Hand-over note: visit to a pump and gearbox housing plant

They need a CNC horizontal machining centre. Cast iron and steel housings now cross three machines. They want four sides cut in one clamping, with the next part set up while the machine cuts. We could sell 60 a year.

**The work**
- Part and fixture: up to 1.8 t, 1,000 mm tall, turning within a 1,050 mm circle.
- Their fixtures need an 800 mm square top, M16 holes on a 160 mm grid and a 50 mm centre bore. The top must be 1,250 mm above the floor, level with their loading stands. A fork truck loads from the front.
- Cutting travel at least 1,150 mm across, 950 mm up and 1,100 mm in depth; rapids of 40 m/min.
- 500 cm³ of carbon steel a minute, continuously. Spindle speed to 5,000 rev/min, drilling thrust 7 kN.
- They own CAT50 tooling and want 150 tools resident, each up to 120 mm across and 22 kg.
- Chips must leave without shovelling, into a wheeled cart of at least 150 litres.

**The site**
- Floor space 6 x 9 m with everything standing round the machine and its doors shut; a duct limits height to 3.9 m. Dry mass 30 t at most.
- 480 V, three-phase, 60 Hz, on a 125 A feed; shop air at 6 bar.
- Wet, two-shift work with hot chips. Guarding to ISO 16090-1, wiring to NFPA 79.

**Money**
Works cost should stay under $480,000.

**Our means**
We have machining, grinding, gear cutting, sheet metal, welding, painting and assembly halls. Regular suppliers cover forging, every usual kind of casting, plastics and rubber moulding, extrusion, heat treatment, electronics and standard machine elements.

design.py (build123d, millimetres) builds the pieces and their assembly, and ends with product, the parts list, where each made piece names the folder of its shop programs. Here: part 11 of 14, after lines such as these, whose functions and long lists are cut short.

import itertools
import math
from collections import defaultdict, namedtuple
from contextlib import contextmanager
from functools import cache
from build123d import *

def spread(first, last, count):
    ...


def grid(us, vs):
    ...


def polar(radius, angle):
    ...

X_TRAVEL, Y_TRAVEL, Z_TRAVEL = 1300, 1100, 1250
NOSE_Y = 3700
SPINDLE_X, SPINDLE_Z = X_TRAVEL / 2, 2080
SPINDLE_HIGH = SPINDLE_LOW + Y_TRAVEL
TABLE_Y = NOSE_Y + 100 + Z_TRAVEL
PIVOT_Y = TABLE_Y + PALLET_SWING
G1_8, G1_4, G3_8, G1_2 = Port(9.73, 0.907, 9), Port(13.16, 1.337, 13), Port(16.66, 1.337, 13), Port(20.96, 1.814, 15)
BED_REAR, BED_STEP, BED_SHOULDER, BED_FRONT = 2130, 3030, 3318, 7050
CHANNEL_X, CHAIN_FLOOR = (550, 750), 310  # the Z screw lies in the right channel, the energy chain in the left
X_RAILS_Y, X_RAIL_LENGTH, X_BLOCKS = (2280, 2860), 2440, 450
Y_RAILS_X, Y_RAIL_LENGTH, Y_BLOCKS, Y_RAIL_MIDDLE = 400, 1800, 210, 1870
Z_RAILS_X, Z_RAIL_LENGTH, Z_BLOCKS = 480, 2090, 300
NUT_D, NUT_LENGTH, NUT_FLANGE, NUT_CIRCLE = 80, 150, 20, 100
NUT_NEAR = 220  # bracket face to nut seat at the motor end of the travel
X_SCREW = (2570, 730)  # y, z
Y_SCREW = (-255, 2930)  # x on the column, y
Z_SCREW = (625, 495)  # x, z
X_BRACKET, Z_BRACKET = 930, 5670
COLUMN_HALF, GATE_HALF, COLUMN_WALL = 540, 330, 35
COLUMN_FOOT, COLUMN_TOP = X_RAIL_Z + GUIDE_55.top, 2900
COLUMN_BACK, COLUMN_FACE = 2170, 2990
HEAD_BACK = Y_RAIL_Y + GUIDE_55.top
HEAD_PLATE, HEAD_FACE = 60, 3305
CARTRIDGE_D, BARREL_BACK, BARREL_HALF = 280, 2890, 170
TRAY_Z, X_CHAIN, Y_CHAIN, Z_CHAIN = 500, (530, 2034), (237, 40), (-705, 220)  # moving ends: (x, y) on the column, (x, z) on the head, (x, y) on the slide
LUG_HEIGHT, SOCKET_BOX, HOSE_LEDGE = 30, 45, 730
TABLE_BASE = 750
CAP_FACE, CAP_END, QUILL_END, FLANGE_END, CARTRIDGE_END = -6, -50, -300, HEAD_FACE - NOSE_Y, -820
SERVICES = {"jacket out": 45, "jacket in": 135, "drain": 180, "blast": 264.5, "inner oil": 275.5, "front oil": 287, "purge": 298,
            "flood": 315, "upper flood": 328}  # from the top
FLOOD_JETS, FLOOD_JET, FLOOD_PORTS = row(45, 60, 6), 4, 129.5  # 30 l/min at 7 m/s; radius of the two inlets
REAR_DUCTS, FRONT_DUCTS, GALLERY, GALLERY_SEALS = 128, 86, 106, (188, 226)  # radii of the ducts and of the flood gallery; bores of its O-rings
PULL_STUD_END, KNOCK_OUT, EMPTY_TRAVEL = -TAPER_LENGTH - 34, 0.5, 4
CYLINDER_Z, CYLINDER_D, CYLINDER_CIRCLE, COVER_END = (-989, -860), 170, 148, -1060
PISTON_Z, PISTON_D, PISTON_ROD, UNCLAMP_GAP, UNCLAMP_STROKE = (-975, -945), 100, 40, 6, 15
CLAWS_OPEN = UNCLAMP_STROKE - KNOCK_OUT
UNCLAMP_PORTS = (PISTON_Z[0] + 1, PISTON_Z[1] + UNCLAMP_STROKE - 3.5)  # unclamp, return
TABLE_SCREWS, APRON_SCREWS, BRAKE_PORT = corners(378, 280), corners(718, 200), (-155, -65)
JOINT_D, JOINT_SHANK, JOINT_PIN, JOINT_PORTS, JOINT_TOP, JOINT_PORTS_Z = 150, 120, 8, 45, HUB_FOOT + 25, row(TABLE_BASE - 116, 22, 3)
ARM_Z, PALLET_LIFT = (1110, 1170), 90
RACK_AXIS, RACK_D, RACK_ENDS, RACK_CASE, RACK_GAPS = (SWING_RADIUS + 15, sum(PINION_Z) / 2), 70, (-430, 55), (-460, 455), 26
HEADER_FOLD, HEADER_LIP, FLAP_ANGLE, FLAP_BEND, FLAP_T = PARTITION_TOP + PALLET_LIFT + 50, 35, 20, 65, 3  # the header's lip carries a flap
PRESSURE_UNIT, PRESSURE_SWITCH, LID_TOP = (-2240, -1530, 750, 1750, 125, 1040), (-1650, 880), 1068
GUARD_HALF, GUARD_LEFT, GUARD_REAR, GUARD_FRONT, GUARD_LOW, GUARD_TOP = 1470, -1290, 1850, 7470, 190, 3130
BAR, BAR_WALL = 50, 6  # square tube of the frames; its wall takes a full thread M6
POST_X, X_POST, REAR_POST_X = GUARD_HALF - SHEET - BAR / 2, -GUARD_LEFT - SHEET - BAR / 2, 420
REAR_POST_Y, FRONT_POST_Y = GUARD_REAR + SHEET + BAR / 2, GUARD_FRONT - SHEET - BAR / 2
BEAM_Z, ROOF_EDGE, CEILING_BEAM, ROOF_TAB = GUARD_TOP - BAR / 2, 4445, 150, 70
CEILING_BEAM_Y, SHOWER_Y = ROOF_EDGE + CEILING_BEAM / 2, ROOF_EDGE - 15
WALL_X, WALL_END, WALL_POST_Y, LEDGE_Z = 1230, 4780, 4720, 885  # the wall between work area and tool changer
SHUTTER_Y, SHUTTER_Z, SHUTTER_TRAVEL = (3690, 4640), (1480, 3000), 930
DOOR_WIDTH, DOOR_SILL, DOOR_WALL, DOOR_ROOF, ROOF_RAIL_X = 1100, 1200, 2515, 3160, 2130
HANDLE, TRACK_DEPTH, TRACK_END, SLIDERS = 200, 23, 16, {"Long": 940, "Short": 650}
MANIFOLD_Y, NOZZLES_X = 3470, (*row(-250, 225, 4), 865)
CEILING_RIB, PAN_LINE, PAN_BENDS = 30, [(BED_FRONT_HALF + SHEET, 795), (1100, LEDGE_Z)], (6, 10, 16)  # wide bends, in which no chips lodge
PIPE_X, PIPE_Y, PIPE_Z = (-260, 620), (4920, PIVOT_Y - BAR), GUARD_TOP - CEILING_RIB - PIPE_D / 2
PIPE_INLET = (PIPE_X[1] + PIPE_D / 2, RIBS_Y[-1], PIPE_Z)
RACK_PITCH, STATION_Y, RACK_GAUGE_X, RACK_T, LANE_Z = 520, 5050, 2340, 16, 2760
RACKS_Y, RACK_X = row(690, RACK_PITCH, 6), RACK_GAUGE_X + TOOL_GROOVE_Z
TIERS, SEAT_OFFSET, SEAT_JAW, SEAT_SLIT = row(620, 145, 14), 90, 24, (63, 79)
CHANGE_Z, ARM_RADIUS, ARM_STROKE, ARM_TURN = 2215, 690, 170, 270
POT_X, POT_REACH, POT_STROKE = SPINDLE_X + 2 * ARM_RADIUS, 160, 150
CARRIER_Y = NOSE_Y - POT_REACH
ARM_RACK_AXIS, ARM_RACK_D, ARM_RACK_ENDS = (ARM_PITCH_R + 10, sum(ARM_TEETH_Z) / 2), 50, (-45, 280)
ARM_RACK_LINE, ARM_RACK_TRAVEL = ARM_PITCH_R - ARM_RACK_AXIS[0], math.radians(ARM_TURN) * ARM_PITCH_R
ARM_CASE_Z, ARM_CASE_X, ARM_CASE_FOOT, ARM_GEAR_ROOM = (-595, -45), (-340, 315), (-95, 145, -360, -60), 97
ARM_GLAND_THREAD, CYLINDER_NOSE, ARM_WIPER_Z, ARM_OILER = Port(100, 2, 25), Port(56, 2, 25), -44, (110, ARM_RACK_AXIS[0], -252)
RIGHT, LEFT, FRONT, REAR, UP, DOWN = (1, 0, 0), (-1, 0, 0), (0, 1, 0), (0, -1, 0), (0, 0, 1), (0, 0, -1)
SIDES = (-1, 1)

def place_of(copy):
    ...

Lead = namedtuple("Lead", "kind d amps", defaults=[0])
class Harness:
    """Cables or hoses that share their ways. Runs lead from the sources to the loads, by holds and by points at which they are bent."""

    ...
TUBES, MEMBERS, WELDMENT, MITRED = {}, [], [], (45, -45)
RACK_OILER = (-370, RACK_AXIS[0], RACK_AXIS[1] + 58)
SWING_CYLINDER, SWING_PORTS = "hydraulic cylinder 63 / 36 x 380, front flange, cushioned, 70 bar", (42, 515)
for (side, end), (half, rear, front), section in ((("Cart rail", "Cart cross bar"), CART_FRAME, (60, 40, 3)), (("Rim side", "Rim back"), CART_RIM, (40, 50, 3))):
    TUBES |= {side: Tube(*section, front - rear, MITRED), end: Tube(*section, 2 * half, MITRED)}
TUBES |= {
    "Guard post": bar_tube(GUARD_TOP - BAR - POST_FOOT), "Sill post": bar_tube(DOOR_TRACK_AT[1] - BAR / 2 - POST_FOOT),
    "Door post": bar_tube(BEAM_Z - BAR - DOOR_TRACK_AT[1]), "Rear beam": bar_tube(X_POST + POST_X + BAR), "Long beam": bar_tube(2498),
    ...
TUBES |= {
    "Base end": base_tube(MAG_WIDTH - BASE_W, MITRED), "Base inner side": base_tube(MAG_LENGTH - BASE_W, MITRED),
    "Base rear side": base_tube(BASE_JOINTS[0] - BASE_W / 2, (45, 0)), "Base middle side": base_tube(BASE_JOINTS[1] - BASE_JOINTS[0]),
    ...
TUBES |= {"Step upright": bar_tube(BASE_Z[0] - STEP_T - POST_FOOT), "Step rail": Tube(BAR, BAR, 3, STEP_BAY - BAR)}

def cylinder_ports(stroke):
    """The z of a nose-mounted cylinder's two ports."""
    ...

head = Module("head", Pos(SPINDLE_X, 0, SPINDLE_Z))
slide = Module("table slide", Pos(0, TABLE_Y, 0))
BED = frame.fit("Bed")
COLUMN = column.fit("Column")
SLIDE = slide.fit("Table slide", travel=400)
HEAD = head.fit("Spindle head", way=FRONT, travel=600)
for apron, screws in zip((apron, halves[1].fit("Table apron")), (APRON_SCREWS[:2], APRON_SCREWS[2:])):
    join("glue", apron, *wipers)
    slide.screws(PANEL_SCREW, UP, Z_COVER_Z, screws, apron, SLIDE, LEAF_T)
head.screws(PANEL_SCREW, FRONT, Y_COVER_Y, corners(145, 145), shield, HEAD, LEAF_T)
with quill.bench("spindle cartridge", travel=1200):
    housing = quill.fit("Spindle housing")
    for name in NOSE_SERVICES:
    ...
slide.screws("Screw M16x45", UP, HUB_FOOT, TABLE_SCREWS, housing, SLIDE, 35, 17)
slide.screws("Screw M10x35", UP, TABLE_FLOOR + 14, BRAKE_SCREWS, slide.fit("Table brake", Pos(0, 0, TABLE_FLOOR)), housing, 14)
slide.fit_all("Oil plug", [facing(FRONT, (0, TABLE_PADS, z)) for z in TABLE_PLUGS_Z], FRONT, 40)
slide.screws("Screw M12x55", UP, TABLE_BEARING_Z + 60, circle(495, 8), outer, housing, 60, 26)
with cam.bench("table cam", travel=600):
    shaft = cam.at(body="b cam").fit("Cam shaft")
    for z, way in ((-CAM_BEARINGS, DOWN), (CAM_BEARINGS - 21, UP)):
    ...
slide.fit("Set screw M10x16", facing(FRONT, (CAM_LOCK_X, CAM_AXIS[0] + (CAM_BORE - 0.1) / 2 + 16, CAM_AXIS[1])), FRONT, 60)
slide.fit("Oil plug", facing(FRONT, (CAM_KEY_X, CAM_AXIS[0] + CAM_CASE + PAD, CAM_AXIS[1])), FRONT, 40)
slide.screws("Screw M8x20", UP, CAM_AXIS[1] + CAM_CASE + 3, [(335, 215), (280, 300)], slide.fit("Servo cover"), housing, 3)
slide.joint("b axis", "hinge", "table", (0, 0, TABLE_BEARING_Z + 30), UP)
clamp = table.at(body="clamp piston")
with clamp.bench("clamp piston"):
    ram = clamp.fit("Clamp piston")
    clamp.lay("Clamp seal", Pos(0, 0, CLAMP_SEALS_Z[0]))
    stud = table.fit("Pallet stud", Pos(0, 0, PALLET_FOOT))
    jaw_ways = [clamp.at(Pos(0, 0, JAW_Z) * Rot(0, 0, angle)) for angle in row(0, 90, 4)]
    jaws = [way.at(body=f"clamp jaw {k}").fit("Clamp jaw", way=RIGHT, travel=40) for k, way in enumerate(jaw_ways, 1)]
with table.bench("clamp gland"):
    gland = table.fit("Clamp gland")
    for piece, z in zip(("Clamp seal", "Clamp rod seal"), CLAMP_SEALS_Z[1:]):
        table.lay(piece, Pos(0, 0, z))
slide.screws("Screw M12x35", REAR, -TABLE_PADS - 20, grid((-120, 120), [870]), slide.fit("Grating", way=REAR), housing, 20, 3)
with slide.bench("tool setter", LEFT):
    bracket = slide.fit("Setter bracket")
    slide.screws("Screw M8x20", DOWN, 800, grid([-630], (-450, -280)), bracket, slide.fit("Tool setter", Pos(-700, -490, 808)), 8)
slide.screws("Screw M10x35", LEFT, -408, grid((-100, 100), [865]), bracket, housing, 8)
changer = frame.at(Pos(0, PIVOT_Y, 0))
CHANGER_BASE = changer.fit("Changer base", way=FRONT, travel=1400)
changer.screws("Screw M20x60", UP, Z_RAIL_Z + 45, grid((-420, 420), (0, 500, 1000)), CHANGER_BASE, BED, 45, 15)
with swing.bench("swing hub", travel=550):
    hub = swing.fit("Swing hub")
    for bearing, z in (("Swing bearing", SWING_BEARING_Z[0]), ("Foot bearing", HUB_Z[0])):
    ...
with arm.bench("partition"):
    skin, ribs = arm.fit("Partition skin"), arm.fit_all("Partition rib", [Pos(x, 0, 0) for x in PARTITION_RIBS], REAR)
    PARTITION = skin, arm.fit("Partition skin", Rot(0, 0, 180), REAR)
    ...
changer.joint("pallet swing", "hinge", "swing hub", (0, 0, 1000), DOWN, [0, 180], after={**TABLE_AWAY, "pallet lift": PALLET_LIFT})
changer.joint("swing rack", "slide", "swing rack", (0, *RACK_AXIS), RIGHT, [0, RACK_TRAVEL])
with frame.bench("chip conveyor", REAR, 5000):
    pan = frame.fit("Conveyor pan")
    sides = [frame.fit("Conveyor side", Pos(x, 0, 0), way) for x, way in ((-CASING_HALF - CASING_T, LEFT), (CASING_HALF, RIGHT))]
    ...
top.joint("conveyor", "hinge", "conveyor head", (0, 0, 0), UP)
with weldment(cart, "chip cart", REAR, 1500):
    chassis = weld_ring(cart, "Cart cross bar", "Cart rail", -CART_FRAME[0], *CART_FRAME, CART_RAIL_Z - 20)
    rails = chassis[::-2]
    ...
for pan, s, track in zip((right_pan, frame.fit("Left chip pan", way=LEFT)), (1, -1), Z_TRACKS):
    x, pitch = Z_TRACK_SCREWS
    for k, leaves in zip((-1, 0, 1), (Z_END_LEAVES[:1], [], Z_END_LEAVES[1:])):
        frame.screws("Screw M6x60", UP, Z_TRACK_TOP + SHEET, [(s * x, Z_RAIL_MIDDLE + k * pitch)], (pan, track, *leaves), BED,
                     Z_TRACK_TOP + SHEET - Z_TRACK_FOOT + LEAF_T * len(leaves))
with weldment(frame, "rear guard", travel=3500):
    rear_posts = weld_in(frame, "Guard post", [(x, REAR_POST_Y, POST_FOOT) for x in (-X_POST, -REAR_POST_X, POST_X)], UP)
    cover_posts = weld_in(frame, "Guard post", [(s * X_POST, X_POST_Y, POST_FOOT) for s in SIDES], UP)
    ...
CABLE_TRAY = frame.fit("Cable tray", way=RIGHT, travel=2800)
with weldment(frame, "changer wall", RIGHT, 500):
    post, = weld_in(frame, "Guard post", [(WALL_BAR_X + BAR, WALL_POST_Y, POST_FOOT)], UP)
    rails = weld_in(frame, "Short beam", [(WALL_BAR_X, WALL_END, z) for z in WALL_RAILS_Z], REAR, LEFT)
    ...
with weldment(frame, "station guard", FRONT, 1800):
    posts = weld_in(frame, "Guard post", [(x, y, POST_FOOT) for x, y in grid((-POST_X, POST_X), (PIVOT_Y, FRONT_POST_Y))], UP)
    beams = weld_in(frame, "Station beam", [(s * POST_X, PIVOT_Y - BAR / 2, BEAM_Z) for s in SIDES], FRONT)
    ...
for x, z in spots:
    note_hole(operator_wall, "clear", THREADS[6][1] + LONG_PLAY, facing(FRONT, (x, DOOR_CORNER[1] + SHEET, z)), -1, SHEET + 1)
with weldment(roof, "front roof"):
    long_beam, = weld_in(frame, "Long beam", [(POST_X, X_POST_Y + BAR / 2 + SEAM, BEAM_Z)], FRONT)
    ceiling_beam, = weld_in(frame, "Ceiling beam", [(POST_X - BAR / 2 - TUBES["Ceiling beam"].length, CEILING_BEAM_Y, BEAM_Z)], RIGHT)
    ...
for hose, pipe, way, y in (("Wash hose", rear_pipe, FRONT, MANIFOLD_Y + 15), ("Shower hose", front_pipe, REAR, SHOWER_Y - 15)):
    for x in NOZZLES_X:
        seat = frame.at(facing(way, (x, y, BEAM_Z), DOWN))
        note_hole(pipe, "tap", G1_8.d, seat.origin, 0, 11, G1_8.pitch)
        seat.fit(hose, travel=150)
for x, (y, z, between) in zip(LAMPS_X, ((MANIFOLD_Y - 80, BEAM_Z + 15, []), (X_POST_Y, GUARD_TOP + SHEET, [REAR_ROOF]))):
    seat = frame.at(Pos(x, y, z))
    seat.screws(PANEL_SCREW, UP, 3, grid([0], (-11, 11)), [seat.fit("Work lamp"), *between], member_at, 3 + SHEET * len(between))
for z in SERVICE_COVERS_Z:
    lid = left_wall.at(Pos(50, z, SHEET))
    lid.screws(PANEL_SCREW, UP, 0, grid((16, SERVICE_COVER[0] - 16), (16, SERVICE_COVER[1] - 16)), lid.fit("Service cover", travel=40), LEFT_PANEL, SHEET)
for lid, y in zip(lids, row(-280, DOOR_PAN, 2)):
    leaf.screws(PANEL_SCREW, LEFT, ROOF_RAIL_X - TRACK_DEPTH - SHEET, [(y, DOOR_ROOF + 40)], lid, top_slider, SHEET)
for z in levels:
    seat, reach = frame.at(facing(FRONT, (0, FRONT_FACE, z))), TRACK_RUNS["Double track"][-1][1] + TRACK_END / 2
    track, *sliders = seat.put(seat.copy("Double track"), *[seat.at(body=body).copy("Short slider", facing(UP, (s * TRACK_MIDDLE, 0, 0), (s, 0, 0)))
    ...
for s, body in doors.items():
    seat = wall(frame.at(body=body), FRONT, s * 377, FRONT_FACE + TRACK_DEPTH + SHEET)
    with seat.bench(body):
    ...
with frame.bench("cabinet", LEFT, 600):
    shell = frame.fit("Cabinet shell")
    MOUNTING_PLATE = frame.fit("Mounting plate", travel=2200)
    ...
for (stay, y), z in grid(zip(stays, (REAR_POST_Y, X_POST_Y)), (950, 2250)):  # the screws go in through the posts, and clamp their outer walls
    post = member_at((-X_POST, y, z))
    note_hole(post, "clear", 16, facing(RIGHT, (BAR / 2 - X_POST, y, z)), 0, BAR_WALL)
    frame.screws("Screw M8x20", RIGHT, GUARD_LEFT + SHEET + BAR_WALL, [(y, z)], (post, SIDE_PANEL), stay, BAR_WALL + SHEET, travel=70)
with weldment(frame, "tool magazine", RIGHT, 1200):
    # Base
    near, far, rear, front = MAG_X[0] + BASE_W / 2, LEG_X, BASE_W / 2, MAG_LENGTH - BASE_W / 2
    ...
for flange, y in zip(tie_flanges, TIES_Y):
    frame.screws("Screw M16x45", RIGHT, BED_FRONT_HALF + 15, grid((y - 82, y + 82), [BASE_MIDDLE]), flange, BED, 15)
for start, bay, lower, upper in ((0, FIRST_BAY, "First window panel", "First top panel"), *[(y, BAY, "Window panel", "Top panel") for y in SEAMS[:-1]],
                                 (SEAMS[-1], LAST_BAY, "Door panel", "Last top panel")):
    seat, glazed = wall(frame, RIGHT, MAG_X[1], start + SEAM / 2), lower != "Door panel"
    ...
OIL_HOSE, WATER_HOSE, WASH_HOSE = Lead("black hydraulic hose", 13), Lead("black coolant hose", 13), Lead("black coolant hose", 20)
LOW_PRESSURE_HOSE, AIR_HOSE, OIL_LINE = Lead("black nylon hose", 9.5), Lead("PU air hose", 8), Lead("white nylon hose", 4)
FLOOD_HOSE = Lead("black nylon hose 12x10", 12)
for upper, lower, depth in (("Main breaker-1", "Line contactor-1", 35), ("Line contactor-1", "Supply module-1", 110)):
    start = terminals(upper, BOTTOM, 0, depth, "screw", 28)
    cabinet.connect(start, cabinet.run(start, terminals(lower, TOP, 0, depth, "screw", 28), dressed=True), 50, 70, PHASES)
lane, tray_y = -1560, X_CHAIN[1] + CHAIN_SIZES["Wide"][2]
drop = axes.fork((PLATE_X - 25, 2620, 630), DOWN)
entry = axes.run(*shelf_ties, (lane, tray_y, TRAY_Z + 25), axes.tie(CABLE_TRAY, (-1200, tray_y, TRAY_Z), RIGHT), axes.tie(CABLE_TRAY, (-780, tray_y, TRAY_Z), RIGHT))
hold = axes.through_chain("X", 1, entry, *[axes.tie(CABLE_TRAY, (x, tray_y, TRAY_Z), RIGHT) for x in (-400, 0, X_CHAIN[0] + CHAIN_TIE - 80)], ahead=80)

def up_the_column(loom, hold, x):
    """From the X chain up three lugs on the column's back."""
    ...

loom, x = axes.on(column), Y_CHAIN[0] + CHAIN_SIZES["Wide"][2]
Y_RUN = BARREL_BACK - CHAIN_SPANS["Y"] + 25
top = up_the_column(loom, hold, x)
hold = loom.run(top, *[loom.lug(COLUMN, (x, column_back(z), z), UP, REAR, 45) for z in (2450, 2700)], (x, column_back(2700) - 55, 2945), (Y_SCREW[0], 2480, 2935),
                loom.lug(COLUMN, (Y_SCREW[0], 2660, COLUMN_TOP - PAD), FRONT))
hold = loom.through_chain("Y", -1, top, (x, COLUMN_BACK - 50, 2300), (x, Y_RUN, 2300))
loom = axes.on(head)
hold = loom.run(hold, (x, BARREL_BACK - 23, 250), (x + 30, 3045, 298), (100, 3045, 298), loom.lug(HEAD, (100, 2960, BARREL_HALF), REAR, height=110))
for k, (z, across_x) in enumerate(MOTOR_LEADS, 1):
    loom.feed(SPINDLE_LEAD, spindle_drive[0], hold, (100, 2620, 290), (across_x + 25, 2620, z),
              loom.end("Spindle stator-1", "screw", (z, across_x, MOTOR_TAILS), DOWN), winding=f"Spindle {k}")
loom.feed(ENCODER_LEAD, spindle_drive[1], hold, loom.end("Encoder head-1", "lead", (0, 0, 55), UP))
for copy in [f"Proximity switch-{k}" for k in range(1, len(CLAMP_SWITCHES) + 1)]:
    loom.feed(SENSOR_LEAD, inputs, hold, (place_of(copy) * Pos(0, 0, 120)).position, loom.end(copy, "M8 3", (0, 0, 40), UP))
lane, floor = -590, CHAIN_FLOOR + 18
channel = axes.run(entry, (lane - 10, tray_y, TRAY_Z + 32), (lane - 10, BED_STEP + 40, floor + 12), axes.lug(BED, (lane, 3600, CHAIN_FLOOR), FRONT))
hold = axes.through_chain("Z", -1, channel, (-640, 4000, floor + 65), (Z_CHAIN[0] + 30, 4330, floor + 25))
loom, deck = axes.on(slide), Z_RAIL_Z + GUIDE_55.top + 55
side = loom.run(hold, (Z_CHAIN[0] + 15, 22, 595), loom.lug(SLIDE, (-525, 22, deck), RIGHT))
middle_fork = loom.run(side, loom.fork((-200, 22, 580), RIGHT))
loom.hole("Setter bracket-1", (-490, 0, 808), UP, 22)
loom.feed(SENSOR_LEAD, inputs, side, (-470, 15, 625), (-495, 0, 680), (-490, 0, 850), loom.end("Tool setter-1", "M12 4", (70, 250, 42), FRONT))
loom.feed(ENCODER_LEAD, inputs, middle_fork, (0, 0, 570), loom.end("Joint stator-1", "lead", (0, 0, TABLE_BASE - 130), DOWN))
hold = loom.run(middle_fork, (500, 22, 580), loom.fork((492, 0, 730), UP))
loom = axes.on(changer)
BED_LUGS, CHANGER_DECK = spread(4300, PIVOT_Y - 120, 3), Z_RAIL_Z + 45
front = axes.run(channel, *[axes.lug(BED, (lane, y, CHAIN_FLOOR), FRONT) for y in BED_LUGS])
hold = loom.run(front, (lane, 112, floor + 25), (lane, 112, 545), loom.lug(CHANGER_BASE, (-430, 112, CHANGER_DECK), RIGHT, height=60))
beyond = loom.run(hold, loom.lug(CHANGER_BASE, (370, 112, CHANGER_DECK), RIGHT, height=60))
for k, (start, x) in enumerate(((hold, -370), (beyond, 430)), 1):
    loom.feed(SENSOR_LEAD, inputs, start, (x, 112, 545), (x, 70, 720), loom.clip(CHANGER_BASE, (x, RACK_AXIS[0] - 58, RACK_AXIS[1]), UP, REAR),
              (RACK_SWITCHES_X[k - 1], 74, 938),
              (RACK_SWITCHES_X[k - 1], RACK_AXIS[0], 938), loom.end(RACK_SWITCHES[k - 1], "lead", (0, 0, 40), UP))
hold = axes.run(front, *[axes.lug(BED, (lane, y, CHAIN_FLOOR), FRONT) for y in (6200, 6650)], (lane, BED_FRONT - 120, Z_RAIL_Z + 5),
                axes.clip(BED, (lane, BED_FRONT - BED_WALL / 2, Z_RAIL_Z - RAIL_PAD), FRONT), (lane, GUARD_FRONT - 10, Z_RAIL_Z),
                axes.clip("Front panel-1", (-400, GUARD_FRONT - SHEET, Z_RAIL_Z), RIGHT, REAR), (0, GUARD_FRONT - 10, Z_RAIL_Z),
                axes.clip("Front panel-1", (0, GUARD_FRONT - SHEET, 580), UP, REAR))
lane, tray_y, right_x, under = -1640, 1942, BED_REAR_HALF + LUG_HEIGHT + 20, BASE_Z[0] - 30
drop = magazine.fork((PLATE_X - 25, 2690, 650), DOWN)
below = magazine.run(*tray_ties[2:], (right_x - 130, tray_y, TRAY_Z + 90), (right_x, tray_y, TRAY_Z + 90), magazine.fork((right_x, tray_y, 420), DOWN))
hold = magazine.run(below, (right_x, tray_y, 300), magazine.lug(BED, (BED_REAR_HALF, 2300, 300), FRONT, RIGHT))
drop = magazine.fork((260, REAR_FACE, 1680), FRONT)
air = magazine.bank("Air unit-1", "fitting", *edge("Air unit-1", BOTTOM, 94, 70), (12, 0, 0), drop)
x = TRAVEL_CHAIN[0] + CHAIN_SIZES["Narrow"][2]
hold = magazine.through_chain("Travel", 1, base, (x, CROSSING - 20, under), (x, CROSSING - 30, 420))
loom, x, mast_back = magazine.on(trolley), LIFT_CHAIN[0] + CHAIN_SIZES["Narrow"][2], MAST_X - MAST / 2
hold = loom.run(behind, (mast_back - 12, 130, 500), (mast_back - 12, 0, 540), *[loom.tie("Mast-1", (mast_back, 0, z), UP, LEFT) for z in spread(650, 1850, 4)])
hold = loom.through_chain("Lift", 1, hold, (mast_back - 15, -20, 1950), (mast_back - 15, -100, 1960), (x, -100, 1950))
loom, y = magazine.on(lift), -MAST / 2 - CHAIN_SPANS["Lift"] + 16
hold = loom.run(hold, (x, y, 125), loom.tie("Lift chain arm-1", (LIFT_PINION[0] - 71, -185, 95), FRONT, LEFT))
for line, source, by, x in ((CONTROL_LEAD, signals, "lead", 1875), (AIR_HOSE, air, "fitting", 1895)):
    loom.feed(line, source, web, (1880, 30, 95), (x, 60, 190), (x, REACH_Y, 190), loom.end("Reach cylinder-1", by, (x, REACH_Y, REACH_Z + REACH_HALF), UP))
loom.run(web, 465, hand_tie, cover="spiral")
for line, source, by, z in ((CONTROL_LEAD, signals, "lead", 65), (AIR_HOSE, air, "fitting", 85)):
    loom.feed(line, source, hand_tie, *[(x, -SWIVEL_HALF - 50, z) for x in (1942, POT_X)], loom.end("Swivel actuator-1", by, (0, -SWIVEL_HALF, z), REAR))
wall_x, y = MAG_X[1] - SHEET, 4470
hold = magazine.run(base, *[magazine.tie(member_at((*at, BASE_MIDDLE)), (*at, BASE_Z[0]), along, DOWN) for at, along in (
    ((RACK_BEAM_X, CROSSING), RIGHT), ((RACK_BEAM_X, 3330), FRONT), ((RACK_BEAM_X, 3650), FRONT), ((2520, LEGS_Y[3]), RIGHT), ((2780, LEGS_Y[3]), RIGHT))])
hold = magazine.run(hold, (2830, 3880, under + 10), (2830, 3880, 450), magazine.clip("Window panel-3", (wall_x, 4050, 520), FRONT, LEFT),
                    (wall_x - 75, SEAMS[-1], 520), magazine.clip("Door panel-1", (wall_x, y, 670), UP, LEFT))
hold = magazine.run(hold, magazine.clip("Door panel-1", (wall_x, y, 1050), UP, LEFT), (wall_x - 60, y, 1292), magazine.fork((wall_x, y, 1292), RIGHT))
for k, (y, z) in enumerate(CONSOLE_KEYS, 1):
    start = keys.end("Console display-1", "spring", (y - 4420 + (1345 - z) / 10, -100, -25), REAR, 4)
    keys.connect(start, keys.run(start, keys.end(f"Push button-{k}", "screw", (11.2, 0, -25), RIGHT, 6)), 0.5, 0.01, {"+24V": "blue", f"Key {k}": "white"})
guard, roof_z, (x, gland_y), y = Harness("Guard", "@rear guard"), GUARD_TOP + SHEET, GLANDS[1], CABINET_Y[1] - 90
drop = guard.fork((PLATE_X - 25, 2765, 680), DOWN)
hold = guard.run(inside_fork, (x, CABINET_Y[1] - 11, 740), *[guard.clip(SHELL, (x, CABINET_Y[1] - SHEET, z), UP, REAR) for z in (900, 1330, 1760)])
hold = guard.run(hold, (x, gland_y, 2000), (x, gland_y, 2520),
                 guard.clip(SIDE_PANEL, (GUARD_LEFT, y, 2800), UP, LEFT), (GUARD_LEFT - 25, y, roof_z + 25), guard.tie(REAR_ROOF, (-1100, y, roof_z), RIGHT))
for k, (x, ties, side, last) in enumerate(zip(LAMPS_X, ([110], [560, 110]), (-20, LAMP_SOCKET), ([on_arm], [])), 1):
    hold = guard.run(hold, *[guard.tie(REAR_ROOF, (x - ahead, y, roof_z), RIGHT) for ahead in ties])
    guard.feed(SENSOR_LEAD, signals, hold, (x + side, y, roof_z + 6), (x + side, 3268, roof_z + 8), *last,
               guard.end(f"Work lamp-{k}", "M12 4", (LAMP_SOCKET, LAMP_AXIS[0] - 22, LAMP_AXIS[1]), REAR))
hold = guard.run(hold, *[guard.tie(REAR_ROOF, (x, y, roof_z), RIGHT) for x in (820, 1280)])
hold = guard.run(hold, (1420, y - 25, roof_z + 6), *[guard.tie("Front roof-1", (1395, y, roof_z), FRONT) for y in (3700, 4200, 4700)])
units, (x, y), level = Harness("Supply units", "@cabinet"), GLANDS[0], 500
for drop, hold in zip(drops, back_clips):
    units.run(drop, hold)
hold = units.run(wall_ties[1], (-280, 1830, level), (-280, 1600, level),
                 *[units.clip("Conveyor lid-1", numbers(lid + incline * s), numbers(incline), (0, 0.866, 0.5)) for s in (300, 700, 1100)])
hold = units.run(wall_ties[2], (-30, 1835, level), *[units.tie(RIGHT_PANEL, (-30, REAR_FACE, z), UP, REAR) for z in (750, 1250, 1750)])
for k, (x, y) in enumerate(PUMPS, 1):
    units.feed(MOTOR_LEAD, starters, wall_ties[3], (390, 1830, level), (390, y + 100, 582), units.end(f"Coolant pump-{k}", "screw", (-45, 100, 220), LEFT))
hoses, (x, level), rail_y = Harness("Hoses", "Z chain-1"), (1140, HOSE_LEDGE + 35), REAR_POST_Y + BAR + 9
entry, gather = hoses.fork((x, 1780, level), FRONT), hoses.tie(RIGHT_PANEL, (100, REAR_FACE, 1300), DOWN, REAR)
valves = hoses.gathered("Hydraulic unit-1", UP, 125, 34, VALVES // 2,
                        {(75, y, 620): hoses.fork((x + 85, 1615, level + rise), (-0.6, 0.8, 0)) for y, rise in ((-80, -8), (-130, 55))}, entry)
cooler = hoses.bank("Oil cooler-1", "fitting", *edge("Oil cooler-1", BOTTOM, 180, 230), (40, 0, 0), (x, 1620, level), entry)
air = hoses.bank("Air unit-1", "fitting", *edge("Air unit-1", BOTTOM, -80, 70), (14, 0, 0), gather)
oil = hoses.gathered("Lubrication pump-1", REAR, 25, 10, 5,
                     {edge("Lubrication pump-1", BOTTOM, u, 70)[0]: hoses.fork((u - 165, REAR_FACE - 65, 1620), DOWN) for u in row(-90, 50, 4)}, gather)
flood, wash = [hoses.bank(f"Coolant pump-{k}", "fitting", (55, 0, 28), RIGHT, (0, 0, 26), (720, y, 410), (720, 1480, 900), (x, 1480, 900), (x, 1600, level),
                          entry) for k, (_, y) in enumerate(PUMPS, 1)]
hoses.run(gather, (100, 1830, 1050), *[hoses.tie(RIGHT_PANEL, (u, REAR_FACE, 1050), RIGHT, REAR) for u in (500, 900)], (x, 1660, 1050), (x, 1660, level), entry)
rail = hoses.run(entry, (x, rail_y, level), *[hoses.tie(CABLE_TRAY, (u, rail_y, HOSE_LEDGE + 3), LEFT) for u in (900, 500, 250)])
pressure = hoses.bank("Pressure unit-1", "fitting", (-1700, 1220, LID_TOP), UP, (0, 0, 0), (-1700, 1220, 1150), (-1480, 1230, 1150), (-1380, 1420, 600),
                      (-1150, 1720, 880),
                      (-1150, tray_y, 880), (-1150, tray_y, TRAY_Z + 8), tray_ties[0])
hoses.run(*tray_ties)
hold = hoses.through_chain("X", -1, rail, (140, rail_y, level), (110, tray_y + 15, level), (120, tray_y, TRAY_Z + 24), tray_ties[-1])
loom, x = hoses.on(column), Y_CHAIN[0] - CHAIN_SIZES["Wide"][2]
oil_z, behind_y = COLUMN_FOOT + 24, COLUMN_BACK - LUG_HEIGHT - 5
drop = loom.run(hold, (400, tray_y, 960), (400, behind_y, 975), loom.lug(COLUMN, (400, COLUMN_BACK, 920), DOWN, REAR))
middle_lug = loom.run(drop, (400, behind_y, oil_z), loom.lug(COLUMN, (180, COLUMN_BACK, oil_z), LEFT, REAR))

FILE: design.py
for s, start in zip(SIDES, (loom.run(middle_lug, loom.lug(COLUMN, (-280, COLUMN_BACK, oil_z), LEFT, REAR)), drop)):
    side_x = s * (COLUMN_HALF + LUG_HEIGHT + 4)
    lugs = [loom.lug(COLUMN, (s * COLUMN_HALF, y - 65, oil_z), FRONT, (s, 0, 0)) for y in spread(*X_RAILS_Y, 4)]
    loom.run(start, (side_x, behind_y, oil_z), *lugs)
    for y, lug in zip(X_RAILS_Y, lugs[::3]):
        loom.feed(OIL_LINE, oil, lug, (side_x, y, oil_z), loom.end(COLUMN, "fitting", (s * COLUMN_HALF, y, COLUMN_FOOT + 28), (s, 0, 0)))


def oil_nut(loom, k, side, *via):
    loom.feed(OIL_LINE, oil, *via, loom.end(f"Ball nut-{k}", "fitting", (0, side * 60, NUT_FLANGE / 2), (0, side, 0)))


nut_x = X_BRACKET - NUT_NEAR - SPINDLE_X + NUT_FLANGE / 2
oil_nut(loom, 1, 1, middle_lug, (nut_x, behind_y, oil_z + 18), (nut_x, X_SCREW[0], oil_z + 24))
hold = loom.through_chain("Y", 1, up_the_column(loom, hold, x), (x, COLUMN_BACK - 52, 2300), (x, Y_RUN, 2300))
loom, over = hoses.on(head), BARREL_HALF + 55
top = loom.run(hold, (x, BARREL_BACK - 28, over + 5), loom.lug(HEAD, (110, BARREL_BACK + 10, BARREL_HALF), LEFT))
for name, line, source, points in (("jacket out", LOW_PRESSURE_HOSE, cooler, [(50, 2760, over)]),
                                   ("jacket in", LOW_PRESSURE_HOSE, cooler, [(50, 2800, over), (125, 2790, 60), (125, 2760, -50)]),
                                   *[(name, AIR_HOSE, air, [(-150, 2780, over)]) for name in ("blast", "purge")],
                                   *[(name, OIL_LINE, oil, [(-165, 2810, over)]) for name in ("front oil", "inner oil")]):
    z, across_x = polar(REAR_DUCTS, SERVICES[name])
    loom.feed(line, source, top, *points, (across_x, max(points[-1][1], 2760), z), loom.port("Spindle housing-1", G1_8, (z, across_x, CARTRIDGE_END), DOWN))
for name in ("flood", "upper flood"):
    z, across_x = polar(FLOOD_PORTS, SERVICES[name])
    loom.feed(FLOOD_HOSE, flood, top, (across_x + 20, 2740, over), (across_x, 2740, z),
              loom.port("Spindle housing-1", G1_4, (z, across_x, CARTRIDGE_END), DOWN, round(G1_4.depth + 1.5 * G1_4.pitch)))
for z in UNCLAMP_PORTS:
    loom.feed(OIL_HOSE, valves, top, (0, NOSE_Y + z, over), loom.port("Unclamp cylinder-1", G3_8, (CYLINDER_D / 2, 0, z), RIGHT))
loom.feed(WATER_HOSE, pressure, top, (0, 2510, over + 15), (0, 2510, 0), loom.port("Rotary union-1", G3_8, (0, 0, COVER_END - 60), DOWN))
oil_nut(loom, 3, -1, top, (Y_SCREW[0], 2830, over), (Y_SCREW[0], 2830, COLUMN_TOP - NUT_NEAR - SPINDLE_HIGH + NUT_FLANGE / 2))
face = HEAD_BACK + HEAD_PLATE
hold = loom.run(top, (0, 2920, over), (0, HEAD_BACK - 15, 315), (0, face + LUG_HEIGHT + 5, 315), loom.lug(HEAD, (0, face, 260), DOWN, FRONT))
for s in SIDES:
    rib = loom.run(hold, (s * 60, 3225, 215), (s * 160, 3225, 215), loom.lug(HEAD, (s * 270, face, 215), (s, 0, 0), FRONT))
    lower = loom.run(rib, (s * Y_RAILS_X, face + 45, 130), loom.lug(HEAD, (s * Y_RAILS_X, face, 0), DOWN, FRONT))
    for start, z in ((rib, Y_BLOCKS), (lower, -Y_BLOCKS)):
        loom.feed(OIL_LINE, oil, start, (s * Y_RAILS_X, face + LUG_HEIGHT, z), loom.end(HEAD, "fitting", (s * Y_RAILS_X, face, z), FRONT))

# To the table and the pallet changer
lane = -640
channel = hoses.run(rail, *[hoses.tie(CABLE_TRAY, (u, rail_y, HOSE_LEDGE + 3), LEFT) for u in (-150, -500)])
channel = hoses.run(channel, (-620, rail_y, level), (-680, 2030, level), (-680, 2050, 605), (-680, BED_STEP + 40, floor + 22),
                    hoses.lug(BED, (-680, 3400, CHAIN_FLOOR), FRONT))
hold = hoses.through_chain("Z", 1, channel, *[hoses.lug(BED, (Z_CHAIN[0], y, CHAIN_FLOOR), FRONT) for y in (3850, 4300)])
loom = hoses.on(slide)
side = loom.run(hold, (Z_CHAIN[0] - 15, -12, 620), loom.lug(SLIDE, (-525, -12, deck), RIGHT, height=45))
middle_fork = loom.run(side, loom.lug(SLIDE, (-270, -4, 560), RIGHT, height=35))
for line, source, z in zip((OIL_HOSE, OIL_HOSE, AIR_HOSE), (valves, valves, air), JOINT_PORTS_Z):
    loom.feed(line, source, middle_fork, (-170, 0, z), loom.port("Joint stator-1", G1_4, (-65, 0, z), LEFT))
loom.feed(OIL_HOSE, valves, middle_fork, (*BRAKE_PORT, 612), loom.port("Table housing-1", G1_4, (*BRAKE_PORT, TABLE_BASE), DOWN))
beyond = loom.run(middle_fork, (-130, -20, 585), (130, -20, 585), loom.lug(SLIDE, (200, -4, 560), RIGHT), loom.lug(SLIDE, (510, -12, deck), RIGHT, height=45))
for (start, u, turn_x), y in grid(((side, -Z_RAILS_X, -455), (beyond, Z_RAILS_X, 560)), (-Z_BLOCKS, Z_BLOCKS)):
    loom.feed(OIL_LINE, oil, start, (turn_x, -12, deck + 55), (u, math.copysign(140, y), deck + 18), (u, y, deck + 22), loom.end(SLIDE, "fitting", (u, y, deck), UP))
oil_nut(loom, 2, -1, beyond, (Z_SCREW[0], -18, 590), (Z_SCREW[0], Z_BRACKET - NUT_NEAR - TABLE_Y + NUT_FLANGE / 2, 590))
loom = hoses.on(changer)
front = hoses.run(channel, *[hoses.lug(BED, (lane, y, CHAIN_FLOOR), FRONT) for y in BED_LUGS])
hold = loom.run(front, (lane, 62, floor + 25), (lane, 62, 550), loom.lug(CHANGER_BASE, (-430, 62, CHANGER_DECK), RIGHT, height=60))
loom.feed(OIL_HOSE, valves, hold, loom.lug(CHANGER_BASE, (-185, 68, 515), RIGHT, height=38), loom.port("Lift swivel body-1", G1_2, (-25, 0, -91.5), LEFT))
below = loom.run(front, loom.lug(BED, (lane, 170, CHAIN_FLOOR), FRONT))
for z, s in zip(SWING_PORTS, (1, -1)):
    x, (_, barrel, axis_z) = RACK_CASE[0] - z, place_of("Swing cylinder-1").position + (0, 38 - PIVOT_Y, 0)
    clamp, y = loom.lug("Swing cylinder-1", (x - s * 120, barrel, axis_z), (s, 0, 0), FRONT, 80), barrel + 87
    loom.feed(OIL_HOSE, valves, below, (x - s * 215, y, 600), (x - s * 215, y, axis_z), clamp, (x - s * 5, y, axis_z),
              loom.port("Swing cylinder-1", G3_8, (38, 0, z), RIGHT))
x, y, z = RACK_OILER
loom.feed(OIL_LINE, oil, hold, (x, 62, 550), (x, y + 65, 740), loom.clip(CHANGER_BASE, (x, y + 58, RACK_AXIS[1]), UP, FRONT), (x, y + 61, z + 25), (x, y, z + 25),
          loom.end(CHANGER_BASE, "fitting", RACK_OILER, UP))

# Up the rear post and under the long beam to the tool changer, the wash nozzles and the shutter
post_y, beam_z = REAR_POST_Y + BAR / 2, GUARD_TOP - BAR
hold = hoses.run(entry, (1140, rail_y, level), (POST_X, rail_y, level),
                 *[hoses.tie(rear_posts[-1], (POST_X, post_y, z), UP, FRONT) for z in spread(1000, 2800, 5)], (POST_X, post_y + 24, beam_z - 24),
                 *[hoses.tie(right_beam, (POST_X, y, beam_z), FRONT, DOWN) for y in (2150, 2600, 3050)])
hold = hoses.run(hold, hoses.tie(long_beam, (POST_X, 3290, beam_z), FRONT, DOWN))
loom, (x, y), drop = hoses.on(changer_seat), ARM_RACK_AXIS, Vector(POST_X, 3370, beam_z - 24)
tank_port, pressure_port = cylinder_ports(ARM_RACK_TRAVEL)
loom.feed(OIL_HOSE, valves, hold, drop, (x + 45, y - 125, ARM_CASE_X[1] + pressure_port + 70), loom.end("Turn cylinder-1", "fitting", (44, 0, pressure_port), RIGHT))
clamp = loom.run(hold, drop, (x - 10, y - 145, 640), loom.lug("Turn cylinder-1", (x, y - 37.5, ARM_CASE_X[1] + 150), DOWN, REAR, 70))
loom.feed(OIL_HOSE, valves, clamp, (x, y - 120, ARM_CASE_X[1] + tank_port), loom.end("Turn cylinder-1", "fitting", (44, 0, tank_port), RIGHT))
upper = loom.run(clamp, loom.lug(arm_housing, (x, y - 42, 230), DOWN, REAR, 55))
loom.feed(OIL_LINE, oil, upper, loom.end(arm_housing, "fitting", ARM_OILER, DOWN))
lower = loom.run(upper, (x - 20, y - 125, 100), loom.lug(arm_housing, (0, -490, 48), REAR))
for z, start in zip(cylinder_ports(ARM_STROKE), (lower, loom.run(lower, loom.lug("Arm cylinder-1", (0, ARM_CASE_Z[0] - 130, 26), REAR, height=65)))):
    loom.feed(OIL_HOSE, valves, start, (0, ARM_CASE_Z[0] - z, 105), loom.end("Arm cylinder-1", "fitting", (32.5, 0, z), RIGHT))
hoses.hole("Wall strip-1", (WALL_X, MANIFOLD_Y, BEAM_Z), LEFT, 30)
manifold_end = (TUBES["Wash manifold"].length, 0, 4.5), RIGHT
hoses.feed(WASH_HOSE, wash, hold, (POST_X, MANIFOLD_Y, beam_z - 24), (1310, MANIFOLD_Y, BEAM_Z), hoses.end(rear_pipe, "fitting", *manifold_end))
hold = hoses.run(hold, *[hoses.tie(long_beam, (POST_X, y, beam_z), FRONT, DOWN) for y in (3820, 4300)])
hoses.feed(WASH_HOSE, wash, hold, (POST_X, SHOWER_Y, beam_z - 24), (1310, SHOWER_Y, BEAM_Z), hoses.end(front_pipe, "fitting", *manifold_end))
hoses.ends[f"{front_pipe} X1"]["after"] = SHOWER_PIPE  # screwed in before the roof is lifted on
hold = hoses.run(hold, hoses.tie(long_beam, (POST_X, 4680, beam_z), FRONT, DOWN))
hoses.feed(AIR_HOSE, air, hold, (POST_X, 4750, beam_z - 14), (1385, 4780, beam_z - 4), hoses.clip(ceiling, (1290, 4810, GUARD_TOP), LEFT, DOWN),
           (WALL_X - TRACK_DEPTH - 35, 4830, GUARD_TOP - 10), hoses.end("Shutter cylinder-1", "fitting", (0, 27, 993), FRONT))
_, y, z = PIPE_INLET
hoses.feed(LOW_PRESSURE_HOSE, flood, hold, (POST_X, 4820, beam_z - 14), (1370, 4900, beam_z + 20), (1340, y, beam_z + 30),
           hoses.clip(ceiling, (1220, y, GUARD_TOP), LEFT, DOWN), (1070, y, z + 3), hoses.clip(ribs[-1], (880, y, GUARD_TOP - CEILING_RIB), LEFT, DOWN),
           hoses.end(SHOWER_PIPE, "fitting", (PIPE_X[1] - 6, y, z), RIGHT))

# The pressure unit's feed and return hoses
coolant = Harness("Coolant hoses", "Pressure unit-1")
for y, low, filter_y in ((1000, 600, 1130), (1120, 500, 1260)):
    start = coolant.end("Pressure unit-1", "fitting", (-1600, y, LID_TOP), (0.6, 0, 0.8))
    end = coolant.special_end(f"filter {filter_y}", on="Drum filter-1", by="fitting", at=(-640, filter_y, low), out=LEFT)
    coolant.lay(Lead("black rubber hose", 25), start, coolant.run(start, (-1400, y + 20, 1160), (-1100, y + 100, low), end))

SHOW = [
    {"move": {"operator door": DOOR_WIDTH, "shutter": SHUTTER_TRAVEL, "x axis": -SPINDLE_X}, "seconds": 1.2},
    {"move": {"arm turn": 90, "unclamp": CLAWS_OPEN}, "seconds": 0.4},
    {"move": {"arm stroke": ARM_STROKE, "unclamp": UNCLAMP_STROKE, "knock-out": KNOCK_OUT}, "seconds": 0.3},
    {"move": {"arm turn": ARM_TURN}, "seconds": 0.7},
    {"move": {"arm stroke": 0, "unclamp": CLAWS_OPEN, "knock-out": 0}, "seconds": 0.3},
    {"move": {"arm turn": 180, "unclamp": 0}, "seconds": 0.4},
    {"move": {"shutter": 0, "carrier lift": LANE_Z - CHANGE_Z, "x axis": -250, "y axis": -600, "z axis": -700, "spindle": 720, "conveyor": 30}, "seconds": 1.2},
    {"move": {"pot swivel": 90, "carrier travel": RACKS_Y[-1] - RACK_PITCH / 2 - CARRIER_Y, "x axis": -1050, "spindle": 2160, "conveyor": 60},
     "seconds": 1.1, "steady": True},
    {"move": {"carrier lift": TIERS[9] - CHANGE_Z, "carrier reach": POT_STROKE, "z axis": -400, "b axis": 90, "y axis": -300, "spindle": 2880, "conveyor": 80},
     "seconds": 0.9},
    {"move": {"carrier travel": RACKS_Y[-1] - SEAT_OFFSET - CARRIER_Y, "x axis": -SPINDLE_X, "y axis": 100, "z axis": -Z_TRAVEL, "spindle": 3600, "conveyor": 105},
     "seconds": 1},
    {"move": {"pallet lift": PALLET_LIFT, "partition flap": FLAP_BEND}, "seconds": 0.3},
    {"move": {"pallet swing": 180}, "seconds": 1.4},
]
